Subject: One-unit cable duct for 19-inch racks

Hello,

We fit out network racks in offices and computer rooms, and loose patch cords hide the ports and pull on the plugs. We need a one-unit horizontal finger duct: a cable manager, screwed to the rails next to a patch panel, with a cover that can be opened upward or downward or taken off, all without tools. We expect to sell 20,000 a year.

The racks follow EIA-310: panel 482.6 mm wide and 43.65 mm high, M6 holes on 465.1 x 31.75 mm, and 450 mm clear between the rails. The duct gets one unit, 44.45 mm, and the equipment above and below must still slide out. Cabinet doors leave 130 mm in front of the rails. One person holds the duct while driving the screws, so 1.2 kg at most.

Cords are 5.5 to 7 mm thick. Up to 36 cords of 6 mm pass one point, and we fill a duct no more than half. A cord should go in by thumb, under 10 N, and must not fall out while the cover is open. Cords leave at the two ends, none to the rear. With 50 N of cords lying along the duct, nothing should sag more than 3 mm.

The cover should open at least 90 degrees either way, stay open by itself, need under 30 N to free an edge, and last 1,000 openings. Plastic around the cords must be UL 94 V-0. The rooms are dry. Our logo, 30 mm square, goes on the front.

Factory cost should stay under 9 euros, tools apart. Our own works, which does sheet metal and plastic mouldings, will make it. Its moulding presses take nothing longer than 350 mm, and hand assembly may take three minutes.

Regards

# The design

**What the cords ask of one unit**

Thirty-six cords of 6 mm fill 36 x 28.3 = 1,018 mm². At half fill the duct needs 2,036 mm² of open section. The load is 50 N of cords, resting about 60 mm in front of the panel. The cover's load is the hand that pulls it open, 30 N at most on one edge.

I put one row of fingers along the top and one along the bottom, with nothing between them. The fingers are 8.5 mm high and their middle planes lie 33.5 mm apart, so the mouth is 25 mm high. The backs of the fingertips stand 94.5 mm in front of the panel. Less what the finger roots take, about 2,360 mm² stays open.

**Why the cover is taller than the unit**

The cover has to hinge on both rows of fingertips, so something must reach round them on the outside. With a hook of useful thickness, the cover's edge ends 8.75 mm outside the hinge axis. To keep that within 44.45 mm, the axes would have to close up to 26.95 mm and the mouth to 18.45 mm. Even at the full 130 mm of depth, that leaves about 2,000 mm², which is too little.

I keep the cords' room and let the cover be 51 mm high. It overhangs the unit by 3.3 mm each way, about 90 mm and more in front of the rails. Panel and fingers stay inside the unit. This breaks one need of the brief, and the check says so.

**Fingers that let a cord in but not out**

With plain straight fingers, cords would drop out as soon as the cover opens. Each finger therefore ends in a T-bar 39.5 mm long. At a pitch of 44.45 mm, ten fingers fill the rack's opening and neighbouring bars leave 4.95 mm, less than the thinnest cord. But each strip can shift 0.42 mm sideways, which may open the gap at their seam to 5.8 mm; the panel's slots that hold the strips must fit closer there before release. Behind the bars the slot is 35.45 mm wide.

A thick cord has to push the fingers apart. Each finger is a hollow channel with 2.8 mm walls, and a slit 42 mm long in its floor lets it give sideways. The fingers' long edges, which cords turn over, are rounded to 2.5 mm.

Downward the finger is strong enough. Its share is 5 N; even at the tip, 5 N x 45 mm over a section modulus of about 55 mm³ gives 4 MPa at the waist, and the weaker webs at its root would yield only at about 30 N. The material is PC-ABS in a V-0 grade.

**A row too long for the press**

A whole row is 443.7 mm long and the press takes 350 mm. I split each row into a strip of seven fingers, 310.35 mm long, and one of three. The bottom row is the top row turned over, so two moulds serve four strips.

**Holding the strips without screws**

Even one screw a finger would be 20 screws, and at six seconds each they would use two of the three minutes. The strips push onto the panel's edges instead. At each finger's root a tab lies outside the sheet, and between the fingers lips lie inside it. Two webs tie each tab to the lips through slots in the sheet. Tabs and lips are staggered, so a two-plate mould opens without slides, which serves the cost aim.

The groove is 2.28 mm wide and the coated sheet 2.16 mm. To take up that play, the lips are cored to 1.3 mm leaves. Their bumps narrow the groove to 1.96 mm, so the sheet bends each leaf that has one by 0.2 mm. Barbs 0.6 mm high, two on a long strip and one on a short one, snap into windows. Only those tabs have short webs, so that they can spring.

**The panel's gauge**

The panel is one piece of DC01 steel: a closed back, two ears, and two flanges 24 mm deep bent forward. The cords try to twist this open channel. Its torsion constant is 83.5 x 2³ / 3 = 223 mm⁴. For 50 N at 61 mm from the sheet's middle, the twist at mid-length is 3,050 x 441.6 / (8 x 80,000 x 223) = 0.0094 rad, or 0.9 mm at the fingertips.

The fingers' own bending adds about 0.3 mm, and the groove's play at most 0.6 mm, so the sum is about 1.8 mm. This leaves out the flanges' stiffness against warping, but also their slots and the plastic's creep. Without the slotted 12.5 mm of each flange, the twist is 1.3 mm and the total 2.2. By the first sum a 1.5 mm sheet would twist 2.2 mm and bring the total just over 3 mm. A 2.5 mm sheet would add 0.14 kg and just exceed the mass limit. So the panel is 2 mm thick.

**One clip for hinge and latch**

Separate hinges and latches would add parts, and a normal hinge opens only one way. The T-bars of a row already lie on one line, so they can be hinge pins. Four equal clips of PC V-0 sit on the cover's edges, 266.7 mm apart above and 177.8 mm below, each in a gap between two bars. A stiff hook and a sprung jaw grip the two bar ends.

Pull one edge and its clips let go, while the other two become the hinge. Free both edges and the cover is off.

The bars are 9 mm round with flats 8 mm apart. Shut, the jaw rests on a flat and lets go easily. Once the cover turns, the jaw meets the full diameter and holds harder. Near 90 degrees it clicks over a ridge along the bar's front, which keeps the cover open. The swing ends at 123 degrees, with the cover's edge on the fingers. A nose on each finger stands 1 mm behind the shut cover and takes a hard push.

The jaw is 2 mm thick. At 2.2 mm I estimate 25 N to free an edge, but up to 33 if friction is high, and the limit is 30. The force goes with the cube of the thickness, and (2 / 2.2)³ = 0.75, so the two estimates fall to 19 and 25 N. Should the hook give as much as the jaw, the high one is still only 28 N. In return the open cover is held less firmly. Its weight counts for 1.1 N at the free edge, and a further 4.5 N would bring it down with the thicker jaw; now it takes (4.5 + 1.1) x 0.75 - 1.1 = 3.1 N.

**The cover's gauge**

A moulded cover 441 mm long won't fit the press, so this is flat steel too. The worst pull is 30 N midway between the upper clips: 30 x 266.7 / 4 = 2,000 N·mm over 51 x 1.5² / 6 = 19.1 mm³, or 105 MPa. With 1.2 mm sheet it would be 163 MPa, and DC01 may yield from about 140. So the cover is 1.5 mm thick.

**Making it at 20,000 a year**

The panel has 40 web slots, six barb windows and four rack slots, so a progressive die suits it better than cutting and folding one by one. The die asks for notches beside the ears and windows clear of the bends. The cover is pierced and blanked in one die. Both are powder coated, which is enough in dry rooms.

The clips are moulded along the hinge axis, as one section with draft to both sides. The badge is cut from 2 mm ABS strip, which comes with the logo printed on it, 30 mm square. Its adhesive film is the only bought part; rack screws and cage nuts come with the installation.

**Order of assembly**

Lay the panel in a fixture. Press two strips onto the upper flange, then two onto the lower. Push the four clips over the cover's edges and stick on the badge. Snap the cover onto the bars, and open it both ways.

**Check against the brief**

- *Rack fit:* met. 482.6 x 43.65 mm, slots on 465.1 x 31.75 mm, rows of fingers 443.7 mm wide, against 450 between the rails.
- *One unit, neighbours slide out:* missed by the cover. Panel and fingers fit, but the cover must be opened the other way or come off before a neighbour slides out, and two of these ducts can't sit in adjacent units. Before release the buyer must say whether that will do, or whether the cover should shrink into the unit; the duct would then take all 130 mm of depth and hold 35 cords at half fill (2,000 / 2 / 28.3).
- *Depth:* met, 115.7 mm of 130, over the clips with the cover shut.
- *Mass:* met, about 1.07 kg against 1.2, of which steel 0.82.
- *36 cords:* met, at 43% fill. They leave at the open ends, none to the rear.
- *Cords in and held:* to be tested. I estimate 7 N for a 7 mm cord. A 5.5 mm cord is held with only about 1 N, and not surely at a seam until the panel's slots there fit closer.
- *50 N and 3 mm:* 1.8 to 2.2 mm by the sums above, before creep; to be tested with the load left on.
- *Cover opens 90 degrees either way:* met, 123. It also comes off without tools.
- *Stays open:* to be tested; about 3 N at the free edge should bring it down.
- *Under 30 N to free an edge:* to be tested. With the 2 mm jaw I estimate 19 N, and 25 to 28 if friction is high.
- *1,000 openings:* to be tested; strain in the clips should stay near 1%.
- *V-0:* asked of both grades, but not shown until the plastics' suppliers confirm the ratings, for the finger strips at 1.3 mm. The ABS badge, outside the cover, is not V-0.
- *Logo:* printed 30 mm square on the 36 mm badge. The artwork has to come from the buyer, so the model shows the badge blank.
- *Press length:* met, 310.35 mm of 350.
- *Three minutes:* to be tested. A long strip may need about 160 N to press on, though it can go on one end at a time.
- *9 euros:* not costed; material, machine time, coating and labour have yet to be added up. Snap fits, moulds without slides, plain steel and one clip for four places serve it. Splitting the rows five and five would save a strip mould.

Other weak spots: about 30 N on a single fingertip would yield the corners of its webs, so no finger should carry the whole load, and those corners need more than their 0.4 mm radius. About 30 N against the open cover's stop would overload the hooks, which must become thicker than 2.4 mm or let go first. The steel is coated all over and has no bonding point; the buyer must say whether the racks call for one.

design.py (build123d, millimetres) builds the pieces and their assembly, and ends with product, the parts list, where each made piece names the folder of its shop programs. Its other words: bodies: what moves as one, the first standing still; joins: how the copies of a body hold; joints: a tree, each at 0 in the pose drawn; holds_by: the pair that keeps a setting, or hand, or load; stops: copies that meet at the end of a range; followers: pushed along until they touch; order: each copy with the way it comes from, and how far; show: about six seconds of the product at work; stands: false if it is held, hung or bolted down; mounted: what a wall, door or bench holds; limbs: a latch, tab or flap that bends as part of its piece; carries: the load of its use; yearly: how many are made in a year; spec: the ratings, loads, sizes and flows of such a product; tools: tool points with their payload.

FILE: design.py
"""1U horizontal finger duct cable manager, with a cover that hinges on either edge."""
from math import radians, tan

from build123d import *


PANEL_T, COVER_T = 2, 1.5  # sheet gauges
PLAY, COAT = 0.2, 0.08  # the usual room beside a moulded face, and the powder coat's thickness
PITCH = 44.45  # of the fingers

# Panel. Ears and slots: rack 19, 1U (EIA-310), for M6 or 12-24 screws
PANEL_W, PANEL_H = 482.6, 43.65
SLOTS_X, SLOTS_Z = 465.1, 31.75
SLOT_L, SLOT_W = 12, 6.5
EAR_W, EAR_R = 18, 2.5
RELIEF_W, RELIEF_Z, PUNCH_R = 2.5, 13.75, 0.75
CHANNEL_H, FLANGE_D, BEND_R = 35.5, 24, 1
FLANGE_L = PANEL_W - 2 * (EAR_W + RELIEF_W)
ROW_Z = (CHANNEL_H - PANEL_T) / 2  # middle plane of a flange, its fingers and their hinge axis

# Barbs of strips and clips, and their windows in the sheet
BARB_W, BARB_L, BARB_H, BARB_LAND = 8, 3, 0.6, 0.8
SLACK, SIDE_PLAY = 0.5, 0.5  # from seat to catch, and beside a barb or web: room for coat, scatter and growth in heat
WINDOW_W, WINDOW_L = BARB_W + 2 * SIDE_PLAY, BARB_L + 1
STRIP_CATCH_Y = -10

# Finger strips
LONG, SHORT = 7, 3  # fingers on a strip
SEAM, DRAFT = 0.8, 1
SPINE_Y, SPINE_D = -FLANGE_D - COAT, 3.5  # the spine seats on the flange's coated edge
FINGER_W, FINGER_H, FINGER_R, WALL = 9, 8.5, 2.5, 2.8
ROOT_W, ROOT_R = 22, 4
FLARE_Y, FLARE_R = -54, 20
HOLLOW_R, HOLLOW_ROOT_R, FLOOR_R = 1.2, 2.5, 0.8
TAB_Y, TAB_W, TAB_TIP_W, TAB_R = -5.5, 19.5, 16.5, 1
TAB_Z, LIP_Z = PANEL_T / 2, PANEL_T / 2 + PLAY + COAT  # the tabs lie on the flange, and the lips stand just clear of it
LIP_Y, LIP_T, LIP_GAP, LIP_SET_BACK, LEAD_IN = -5.5, 4, TAB_W + 1, 1, 0.6
LEAF_W, LEAF_T = 18, 1.3  # each lip is cored to a springy leaf
BUMP_Y, BUMP_L, BUMP_GRIP = -14.5, 8, 0.04  # a bump on the leaf presses the flange against the tabs, by this much and both coats
WEB_L, WEB_GAP, WEB_R = 12, 12.5, 0.4  # two webs tie each tab to the lips, through slots in the flange
LATCH_FIRST, LATCH_EVERY, LATCH_WEB_L = 1, 4, 5  # only these tabs of a strip have a barb; short webs leave them free to spring
SLIT_Y, SLIT_L, SLIT_W = -71, 42, 1.6  # in the floor of each finger, so that it gives sideways to a thick cord
BAR_Y, BAR_L, BAR_D, BAR_END_R = -99, 39.5, 9, 2.5  # the bars lie behind the cover, their section
BAR_FLATS = 8  # a clip slides off over the flats while it is shut; once turned, it meets the full diameter
RIDGE_TIP, RIDGE_FOOT, RIDGE_W, RIDGE_R = 5.2, 3.6, 5.2, 0.8  # from the axis; a clip's jaw clicks over it and holds the cover open
POCKET_X, POCKET_L, POCKET_W = 10.5, 12, 3
NOSE_GAP = 1  # from each finger's nose to the shut cover

# Cover and badge
COVER_L, COVER_H, COVER_R = 441, 51, 4.5  # taller than 1U: cover and clips overhang the neighbours, well in front of the rails
COVER_GAP = 10.8  # from the hinge axes to the cover's back
COVER_Y = BAR_Y - COVER_GAP
BADGE, BADGE_T, BADGE_R = 36, 2, 2.5

# Hinge clips; the section is drawn about the hinge axis
UPPER_CLIPS, LOWER_CLIPS = 6 * PITCH, 4 * PITCH  # centre to centre
CLIP_W, CLIP_H, CLIP_R, CLIP_DRAFT = 22.5, 22, 0.8, 0.5
CLIP_TOP = COVER_H / 2 - ROW_Z
CLIP_CATCH_Z = -8
HOOK_T, ARM_ANGLE, KNEE_R = 2.4, 35, 2.5  # pad and outer jaw: a stiff hook that bears the cover at its stop
SEAT_D, SEAT_FROM, ARM_AT, SEAT_TO = BAR_D + 0.1, 51, 120, 145
HOOK_FLARE_ANGLE, HOOK_FLARE_L, HOOK_R = 45, 2, 1.6
JAW_T, JAW_ANGLE, HEEL_R = 2, 15, 4  # the inner jaw is the spring; a thicker one could take over 30 N to free an edge
CREST_Y, CREST_Z, CREST_R = 1, -4.7, 3  # where it bends away; the crest presses on the bar's lower flat
JAW_FLARE_ANGLE, JAW_FLARE_L = 25, 5
HOOK_ROOT_Y, HOOK_ROOT_Z, JAW_ROOT_Z = -8, 6.6, -2.6  # where hook and jaw leave the clip's back
HOOK_FLEX, JAW_FLEX = 5, 7  # the most that they open, in degrees
TONGUE_W, TONGUE_TIP_W, TONGUE_T, TONGUE_L = PITCH - BAR_L - SEAM - 2 * PLAY, 1.2, 2, 3
NOTCH_W, NOTCH_D = CLIP_W + 4 * PLAY, HOOK_T + CLIP_R / 2 + COAT
SWING = 123  # up or down, until the cover's edge lies on the fingers

MID = COVER_H / 2
INWARD = Plane.XY.rotated((0, 180, 0))  # faces a strip's inner side
CLIP_PLACES = [(side * span / 2, row) for span, row in ((UPPER_CLIPS, 1), (LOWER_CLIPS, -1)) for side in (-1, 1)]
STRIP_PLACES = {SHORT: -LONG * PITCH / 2, LONG: SHORT * PITCH / 2}
FLANGE_WINDOW_Y = STRIP_CATCH_Y - (SLACK - COAT) + WINDOW_L / 2
COVER_WINDOW_Z = ROW_Z + CLIP_CATCH_Z + (SLACK - COAT) - WINDOW_L / 2


def finger_row(fingers):
    return GridLocations(PITCH, 0, fingers, 1).locations


def strip_tabs(fingers, middle=0):
    """Each tab's place along the row, and the length of its webs."""
    return [(middle + (n - (fingers - 1) / 2) * PITCH, LATCH_WEB_L if n % LATCH_EVERY == LATCH_FIRST else WEB_L) for n in range(fingers)]


def web_slot(x, web, side):
    """Corners of the flange's slot for one web of the tab at x, from left to right; it tapers with the tab."""
    depth, inner, outer = web + SLACK, WEB_GAP / 2 - WEB_R - SIDE_PLAY, TAB_W / 2 + SIDE_PLAY
    narrowing = (TAB_W - TAB_TIP_W) / 2 * depth / (TAB_Y - SPINE_Y)
    return [(x + side * u, v - FLANGE_D) for u, v in ((inner, 0), (inner, depth), (outer - narrowing, depth), (outer, 0))][::side]


ROW_TABS = [tab for fingers, middle in STRIP_PLACES.items() for tab in strip_tabs(fingers, middle)]
FLANGE_WINDOWS = [x for x, web in ROW_TABS if web == LATCH_WEB_L]
FLANGE_SLOTS = [web_slot(x, web, side) for x, web in ROW_TABS for side in (-1, 1)]


def make_panel():
    """Steel channel with two rack ears. Origin: the middle of its front face."""
    with BuildPart() as panel:
        with BuildSketch(Plane.XZ):
            with GridLocations(PANEL_W - EAR_W, 0, 2, 1):
                RectangleRounded(EAR_W, PANEL_H, EAR_R)
            Rectangle(PANEL_W - EAR_W, CHANNEL_H)
            with GridLocations(FLANGE_L + RELIEF_W, 2 * RELIEF_Z + PANEL_H, 2, 2):
                RectangleRounded(RELIEF_W, PANEL_H, PUNCH_R, mode=Mode.SUBTRACT)
            Rectangle(FLANGE_L, PANEL_H, mode=Mode.SUBTRACT)
            with GridLocations(SLOTS_X, SLOTS_Z, 2, 2):
                SlotOverall(SLOT_L, SLOT_W, mode=Mode.SUBTRACT)
        extrude(amount=-PANEL_T)
        # Web and flanges
        with BuildSketch(Plane.YZ):
            with Locations((-FLANGE_D, 0)):
                RectangleRounded(2 * (FLANGE_D + PANEL_T), CHANNEL_H, BEND_R + PANEL_T)
                RectangleRounded(2 * FLANGE_D, CHANNEL_H - 2 * PANEL_T, BEND_R, mode=Mode.SUBTRACT)
            split(bisect_by=Plane.YZ.offset(-FLANGE_D))
        extrude(amount=FLANGE_L / 2, both=True)
        # Under the tabs, windows for the barbs and slots for the webs; the lower flange is the upper one turned over
        with BuildSketch(Plane.XY, INWARD) as cuts:
            for corners in FLANGE_SLOTS:
                Polygon(*corners[::-1], align=None)
            fillet(cuts.vertices().filter_by_position(Axis.Y, PUNCH_R - FLANGE_D, 0), PUNCH_R)
            with Locations([(x, FLANGE_WINDOW_Y) for x in FLANGE_WINDOWS]):
                RectangleRounded(WINDOW_W, WINDOW_L, PUNCH_R)
        extrude(amount=CHANNEL_H, mode=Mode.SUBTRACT)
        fillet(panel.edges().filter_by(Axis.Z).group_by(Axis.Y)[0], PUNCH_R)
    return panel.part


def make_barb():
    """Rooted in the wall below z = 0, with its catch face on y = 0 and its ramp toward +y."""
    with BuildPart() as barb:
        with BuildSketch(Plane.YZ):
            Polygon((0, -BARB_H), (BARB_L, -BARB_H), (BARB_L, 0), (BARB_LAND, BARB_H), (0, BARB_H), align=None)
        extrude(amount=BARB_W / 2, both=True)
    return barb.part


def make_bump():
    """A shallow arch on z = 0."""
    with BuildPart() as bump:
        with BuildSketch(Plane.YZ):
            with BuildLine():
                arch = SagittaArc((-BUMP_L / 2, 0), (BUMP_L / 2, 0), LIP_Z - PANEL_T / 2 + BUMP_GRIP)
                Line(arch @ 0, arch @ 1)
            make_face()
        extrude(amount=BARB_W / 2, both=True)
    return bump.part


def finger_plan(inset=0):
    """Outline of one finger from the spine to the hinge axis, drawn in by inset."""
    side = [(ROOT_W / 2 - inset, SPINE_Y - SPINE_D + inset / 4), (FINGER_W / 2 - inset, FLARE_Y),
            (FINGER_W / 2 - inset, BAR_Y - inset / 2)]
    with BuildSketch() as plan:
        Polygon(*[(-x, y) for x, y in side], *side[::-1], align=None)
        fillet(plan.vertices().group_by(Axis.Y)[1], FLARE_R)
    return plan.sketch


def make_hollow():
    """The channel in a finger's outer side, and the slit in its floor."""
    with BuildPart() as hollow:
        with BuildSketch(INWARD.offset(-BAR_D / 2)) as plan:
            add(finger_plan(WALL))
            corners = plan.vertices().group_by(Axis.Y)
            fillet(corners[0], HOLLOW_R)
            fillet(plan.vertices().group_by(Axis.Y)[-1], HOLLOW_ROOT_R)
        extrude(amount=(BAR_D + FINGER_H) / 2 - WALL, taper=DRAFT)
        fillet(hollow.edges().group_by(Axis.Z)[0], FLOOR_R)
        with BuildSketch(Plane.XY.offset(-FINGER_H / 2)), Locations((0, SLIT_Y)):
            SlotOverall(SLIT_L, SLIT_W, rotation=90)
        extrude(amount=FINGER_H / 2, taper=DRAFT)
    return hollow.part


def make_lanes(fingers, top):
    """The room under the tabs, between their webs and lips, up to the height top."""
    with BuildPart() as lanes:
        for x, web in strip_tabs(fingers):
            for width, front in ((WEB_GAP, SPINE_Y - LEAD_IN), (LIP_GAP, SPINE_Y + web)):
                with BuildSketch(Plane.XY.offset(-LIP_Z - LIP_T)), Locations((x, front)):
                    RectangleRounded(width, -front, LEAD_IN, align=(Align.CENTER, Align.MIN))
                extrude(amount=LIP_T + LIP_Z + top, taper=DRAFT)
        fillet(lanes.edges().group_by(Axis.Z)[-1], WEB_R)
    return lanes.part


def make_flange_grips(fingers):
    """Tabs outside the flange and lips inside it, staggered so that a two-plate mould opens."""
    row, front = finger_row(fingers), SPINE_Y - LEAD_IN / 2
    with BuildPart() as grips:
        with BuildSketch(Plane.XY.offset(-LIP_Z)) as tabs:
            with Locations(row):
                Polygon((-TAB_W / 2, front), (TAB_W / 2, front), (TAB_TIP_W / 2, TAB_Y), (-TAB_TIP_W / 2, TAB_Y), align=None)
            fillet(tabs.vertices().group_by(Axis.Y)[-1], TAB_R)
        extrude(amount=FINGER_H / 2 + LIP_Z, taper=DRAFT)
        with BuildSketch(INWARD.offset(LIP_Z)):  # lips
            with Locations((0, LIP_Y)):
                Rectangle(fingers * PITCH - 2 * LIP_SET_BACK, LIP_Y - front, align=(Align.CENTER, Align.MAX))
        extrude(amount=LIP_T, taper=DRAFT)
        fillet(grips.edges().group_by(Axis.Z)[0], FLOOR_R)
        add(make_lanes(fingers, TAB_Z), mode=Mode.SUBTRACT)
        # Leaves and their bumps
        with BuildSketch(Plane.XY.offset(-LIP_Z - LIP_T)), Locations(finger_row(fingers + 1)):
            RectangleRounded(LEAF_W, -2 * (SPINE_Y + LEAF_T), HOLLOW_R)
        extrude(amount=LIP_T - LEAF_T, taper=DRAFT, mode=Mode.SUBTRACT)
        with Locations(finger_row(fingers - 1)), Locations((0, BUMP_Y, -LIP_Z)):
            add(make_bump())
        # Lead-in for the flange's edge
        with BuildSketch(Plane.YZ):
            with Locations((TAB_Y, TAB_Z), (LIP_Y, -LIP_Z)):
                RegularPolygon(LEAD_IN, 4)
        extrude(amount=fingers * PITCH / 2, both=True, mode=Mode.SUBTRACT)
        with Locations([Pos(x, STRIP_CATCH_Y, TAB_Z) * Rot(0, 180, 0) for x, web in strip_tabs(fingers) if web == LATCH_WEB_L]):
            add(make_barb())
    return grips.part


def make_t_bar():
    """A finger's tip: it keeps the cords in, and is the cover's hinge pin."""
    with BuildPart() as bar:
        Cylinder(BAR_D / 2, BAR_L, rotation=(0, 90, 0))
        fillet(bar.edges().filter_by(GeomType.CIRCLE), BAR_END_R)
        Box(2 * BAR_L, 2 * BAR_D, BAR_FLATS, mode=Mode.INTERSECT)
        with BuildSketch(Plane.YZ) as ridge:
            Polygon((-RIDGE_TIP, 0), (-RIDGE_FOOT, -RIDGE_W / 2), (-RIDGE_FOOT, RIDGE_W / 2), align=None)
            fillet(ridge.vertices().sort_by(Axis.X)[0], RIDGE_R)
        extrude(amount=BAR_L / 2 - BAR_END_R - PLAY, both=True)
        # The nose backs the shut cover against a push
        with BuildSketch(Plane.YZ):
            SlotOverall(COVER_GAP - NOSE_GAP, WALL, align=(Align.MAX, Align.CENTER))
        extrude(amount=FINGER_W / 2 - PLAY, both=True)
        # Coring, from the outer flat, where no inner jaw rubs
        with BuildSketch(INWARD.offset(-BAR_FLATS / 2)), GridLocations(2 * POCKET_X, 0, 2, 1):
            RectangleRounded(POCKET_L, POCKET_W, FLOOR_R)
        extrude(amount=BAR_FLATS - WALL, taper=DRAFT, mode=Mode.SUBTRACT)
    return bar.part


def make_strip(fingers):
    """A comb of hollow fingers. Origin: on the panel's face, in the flange's middle plane; +z is outside."""
    row = finger_row(fingers)
    with BuildPart() as strip:
        with BuildSketch() as comb:
            with Locations((0, SPINE_Y)):
                Rectangle(fingers * PITCH - SEAM, SPINE_D, align=(Align.CENTER, Align.MAX))
            with Locations(row):
                add(finger_plan())
            fillet(comb.vertices().group_by(Axis.Y)[-2].sort_by(Axis.X)[1:-1], ROOT_R)
        extrude(amount=FINGER_H / 2, taper=DRAFT)
        mirror(about=Plane.XY)
        # Round all edges that a cord can touch
        levels = strip.edges().group_by(Axis.Z)
        fillet((levels[0] + levels[-1]).filter_by_position(Axis.Y, BAR_Y + BAR_D, SPINE_Y - SPINE_D / 2 - PLAY), FINGER_R)
        add(make_flange_grips(fingers))
        with Locations(row):
            with Locations((0, BAR_Y)):
                add(make_t_bar())
            add(make_hollow(), mode=Mode.SUBTRACT)
    return strip.part


def make_long_strip():
    return make_strip(LONG)


def make_short_strip():
    return make_strip(SHORT)


def make_cover():
    """Flat steel plate; a notch and a window hold each clip. Origin: the middle of its back."""
    with BuildPart() as cover:
        with BuildSketch(Plane.XZ) as blank:
            RectangleRounded(COVER_L, COVER_H, COVER_R)
            with Locations([(x, row * COVER_H / 2) for x, row in CLIP_PLACES]):
                Rectangle(NOTCH_W, 2 * NOTCH_D, mode=Mode.SUBTRACT)
            fillet(blank.vertices().filter_by_position(Axis.X, -UPPER_CLIPS / 2 - NOTCH_W, UPPER_CLIPS / 2 + NOTCH_W), PUNCH_R)
            with Locations([(x, row * COVER_WINDOW_Z) for x, row in CLIP_PLACES]):
                RectangleRounded(WINDOW_W, WINDOW_L, PUNCH_R, mode=Mode.SUBTRACT)
        extrude(amount=COVER_T)
    return cover.part


def clip_wall(thickness, corners, radii):
    """A wall with round ends, along a line that bends at the corners."""
    with BuildSketch() as wall:
        with BuildLine():
            FilletPolyline(*corners, radius=radii)
            offset(amount=thickness / 2)
        make_face()
    return wall.sketch


def clip_section():
    """A U round the cover's edge, a hook over the bar and a sprung jaw under it."""
    pad, back, level = -COVER_GAP - COVER_T - HOOK_T / 2, -COVER_GAP + JAW_T / 2, CLIP_TOP - HOOK_T / 2
    with BuildSketch() as hook:
        with BuildLine():
            seat = CenterArc((0, 0), (SEAT_D + HOOK_T) / 2, SEAT_FROM, SEAT_TO - SEAT_FROM)
            nose = JernArc(seat @ 0, -(seat % 0), HOOK_R, 90 - SEAT_FROM + HOOK_FLARE_ANGLE)
            PolarLine(nose @ 1, HOOK_FLARE_L, HOOK_FLARE_ANGLE)
            offset(amount=HOOK_T / 2)
        make_face()
    root = Vector(seat.radius + PLAY, 0).rotate(Axis.Z, ARM_AT)
    knee = (root.X - (level - root.Y) / tan(radians(ARM_ANGLE)), level)
    arm = clip_wall(HOOK_T, [(pad, CLIP_TOP - CLIP_H + HOOK_T / 2), (pad, level), knee, root], [HOOK_T / 2 + CLIP_R, KNEE_R])
    # The jaw's back leans, so that its heel pinches the coated cover against the pad
    crest = Vector(CREST_Y, CREST_Z)
    heel = (back - PLAY, CREST_Z - (CREST_Y - back) * tan(radians(JAW_ANGLE)))
    lip = crest + Vector(JAW_FLARE_L, 0).rotate(Axis.Z, -JAW_FLARE_ANGLE)
    jaw = clip_wall(JAW_T, [(back + 2 * PLAY, level), heel, crest, lip], [HEEL_R, CREST_R])
    with BuildSketch() as section:
        add([hook.sketch, arm, jaw])
        # Round the corners where the walls meet
        smooth = [Vector(corner) for wall in (hook.sketch, arm, jaw) for corner in wall.vertices()]
        fillet([corner for corner in section.vertices() if Vector(corner) not in smooth], CLIP_R)
    return section.sketch


def make_hinge_clip():
    """Origin: on the hinge axis."""
    with BuildPart() as clip:
        with BuildSketch(Plane.YZ):
            add(clip_section())
        extrude(amount=CLIP_W / 2, taper=CLIP_DRAFT)
        mirror(about=Plane.YZ)
        # A pointed tongue finds the gap between two bars, and keeps the cover from sliding sideways
        with BuildSketch(Plane.XY.rotated((SEAT_TO - 180, 0, 0))):
            side = [(TONGUE_W / 2, -BAR_D / 2 - HOOK_T / 3), (TONGUE_W / 2, -TONGUE_T / 2), (TONGUE_TIP_W / 2, TONGUE_L)]
            Polygon(*side, *[(-x, y) for x, y in side[::-1]], align=None)
        extrude(amount=TONGUE_T / 2, both=True)
        with Locations(Pos(0, -COVER_GAP - COVER_T, CLIP_CATCH_Z) * Rot(-90, 0, 0)):
            add(make_barb())
    return clip.part


def make_badge():
    """Blank plaque. Origin: the middle of its back."""
    with BuildPart() as badge:
        with BuildSketch(Plane.XZ):
            RectangleRounded(BADGE, BADGE, BADGE_R)
        extrude(amount=BADGE_T)
    return badge.part


if __name__ == "__main__":
    long_strip, short_strip, clip = make_long_strip(), make_short_strip(), make_hinge_clip()
    rows = {1: Pos(0, 0, MID + ROW_Z), -1: Pos(0, 0, MID - ROW_Z) * Rot(0, 180, 0)}
    assembly = Compound(children=[
        Pos(0, 0, MID) * make_panel(),  # Panel-1
        *[row * Pos(STRIP_PLACES[LONG], 0, 0) * long_strip for row in rows.values()],  # Long finger strip
        *[row * Pos(STRIP_PLACES[SHORT], 0, 0) * short_strip for row in rows.values()],  # Short finger strip
        Pos(0, COVER_Y, MID) * make_cover(),  # Cover-1
        *[Pos(x, BAR_Y, 0) * rows[row] * clip for x, row in CLIP_PLACES],  # Hinge clip
        Pos(0, COVER_Y - COVER_T, MID) * make_badge(),  # Badge-1
    ])

STRIPS = [f"{kind} finger strip-{n}" for n in (1, 2) for kind in ("Long", "Short")]
CLIPS = [f"Hinge clip-{n}" for n in (1, 2, 3, 4)]
CLIP_STRIPS = [STRIPS[n] for n in (1, 0, 2, 2)]
# A clip's hook and jaw bend: the box that holds each, its root about the hinge axis, the way it opens, and how far
JAWS = {"hook": ([[-CLIP_W, HOOK_ROOT_Y, JAW_ROOT_Z + PLAY / 2], [CLIP_W, CLIP_H, CLIP_H]], (HOOK_ROOT_Y, HOOK_ROOT_Z), 1, HOOK_FLEX),
        "jaw": ([[-CLIP_W, -COVER_GAP - PLAY, -CLIP_H], [CLIP_W, CLIP_H, JAW_ROOT_Z]], (JAW_T / 2 - COVER_GAP, JAW_ROOT_Z), -1, JAW_FLEX)}
product = {
    "name": "1U horizontal finger duct cable manager with dual-hinge cover",
    "yearly": 20000,
    "pieces": {
        # The paint on panel and cover is a powder coat
        "Panel": {"folder": "panel", "material": "steel DC01", "finish": "black paint"},
        "Long finger strip": {"folder": "long_strip", "material": "PC-ABS V0", "finish": "black plastic"},
        "Short finger strip": {"folder": "short_strip", "material": "PC-ABS V0", "finish": "black plastic"},
        "Cover": {"folder": "cover", "material": "steel DC01", "finish": "black paint"},
        "Hinge clip": {"folder": "hinge_clip", "material": "PC V0", "finish": "black plastic"},
        "Badge": {"folder": "badge", "material": "ABS", "finish": "black plastic"},
    },
    "bodies": {"duct": ["Panel-1", *STRIPS], "cover": ["Cover-1", "Badge-1", *CLIPS]},
    # The badge's glue is an adhesive film, drawn without thickness
    "joins": [*[[strip, "Panel-1", "snap"] for strip in STRIPS], *[[clip, "Cover-1", "snap"] for clip in CLIPS], ["Badge-1", "Cover-1", "glue"]],

    "joints": [
        # The cover also swings down as far on the lower bars, and pulls right off; only the upper hinge is listed
        # Both clips of the hinge hold it open, their jaws past the bars' ridges, and the other two latch it shut; one is named
        {"name": "swing up", "type": "hinge", "on": "duct", "moves": "cover", "at": [0, BAR_Y, MID + ROW_Z], "axis": [-1, 0, 0],
         "range": [0, SWING], "holds_by": ["Hinge clip-2", "Long finger strip-1"]},
    ],
    # The cover's edge stops on the fingers of both strips of the row; one is named
    "stops": [{"joint": "swing up", "at": SWING, "between": ["Cover-1", "Long finger strip-1"]}],
    "limbs": [{"name": f"{name} {n}", "of": f"Hinge clip-{n}", "box": box, "at": [x, BAR_Y + y, MID + row * (ROW_Z + z)], "axis": [row * way, 0, 0], "range": [0, most]}
              for n, (x, row) in enumerate(CLIP_PLACES, 1) for name, (box, (y, z), way, most) in JAWS.items()],

    "followers": [{"joint": f"{name} {n}", "between": [f"{name} {n}", strip], "toward": -1}
                  for n, strip in enumerate(CLIP_STRIPS, 1) for name in JAWS],
    "order": [
        {"put": ["Panel-1"]},
        *[{"put": [strip], "from": [0, -1, 0], "travel": 30} for strip in STRIPS],
        {"group": "cover", "steps": [
            {"put": ["Cover-1"]},
            {"put": CLIPS[:2], "from": [0, 0, 1], "travel": 30},
            {"put": CLIPS[2:], "from": [0, 0, -1], "travel": 30},
            {"put": ["Badge-1"], "from": [0, -1, 0], "travel": 10},
        ]},
        {"put": ["@cover"], "from": [0, -1, 0], "travel": 30},
    ],
    "show": [{"move": {"swing up": angle}, "seconds": seconds} for angle, seconds in ((SWING, 2.5), (SWING, 1), (0, 2.5))],
    "carries": [{"on": STRIPS[2:], "newtons": 50}],  # cords, spread over the lower fingers
    "stands": False,
    "mounted": ["Panel-1"],
    "spec": {
        "size": [PANEL_W, PANEL_T + COVER_T + HOOK_T - COVER_Y, COVER_H],
        "grams": 1070,
        "mates": [["Panel-1", "rack 19 1U"]],
        # The cover is unclipped, one edge at a time, and the cords lifted out; then the rack's screws are undone and the duct is drawn out by its fingers
        "swap": {"pull": [0, -1, 0], "grip": "Long finger strip-1", "tools": True},
    },
}
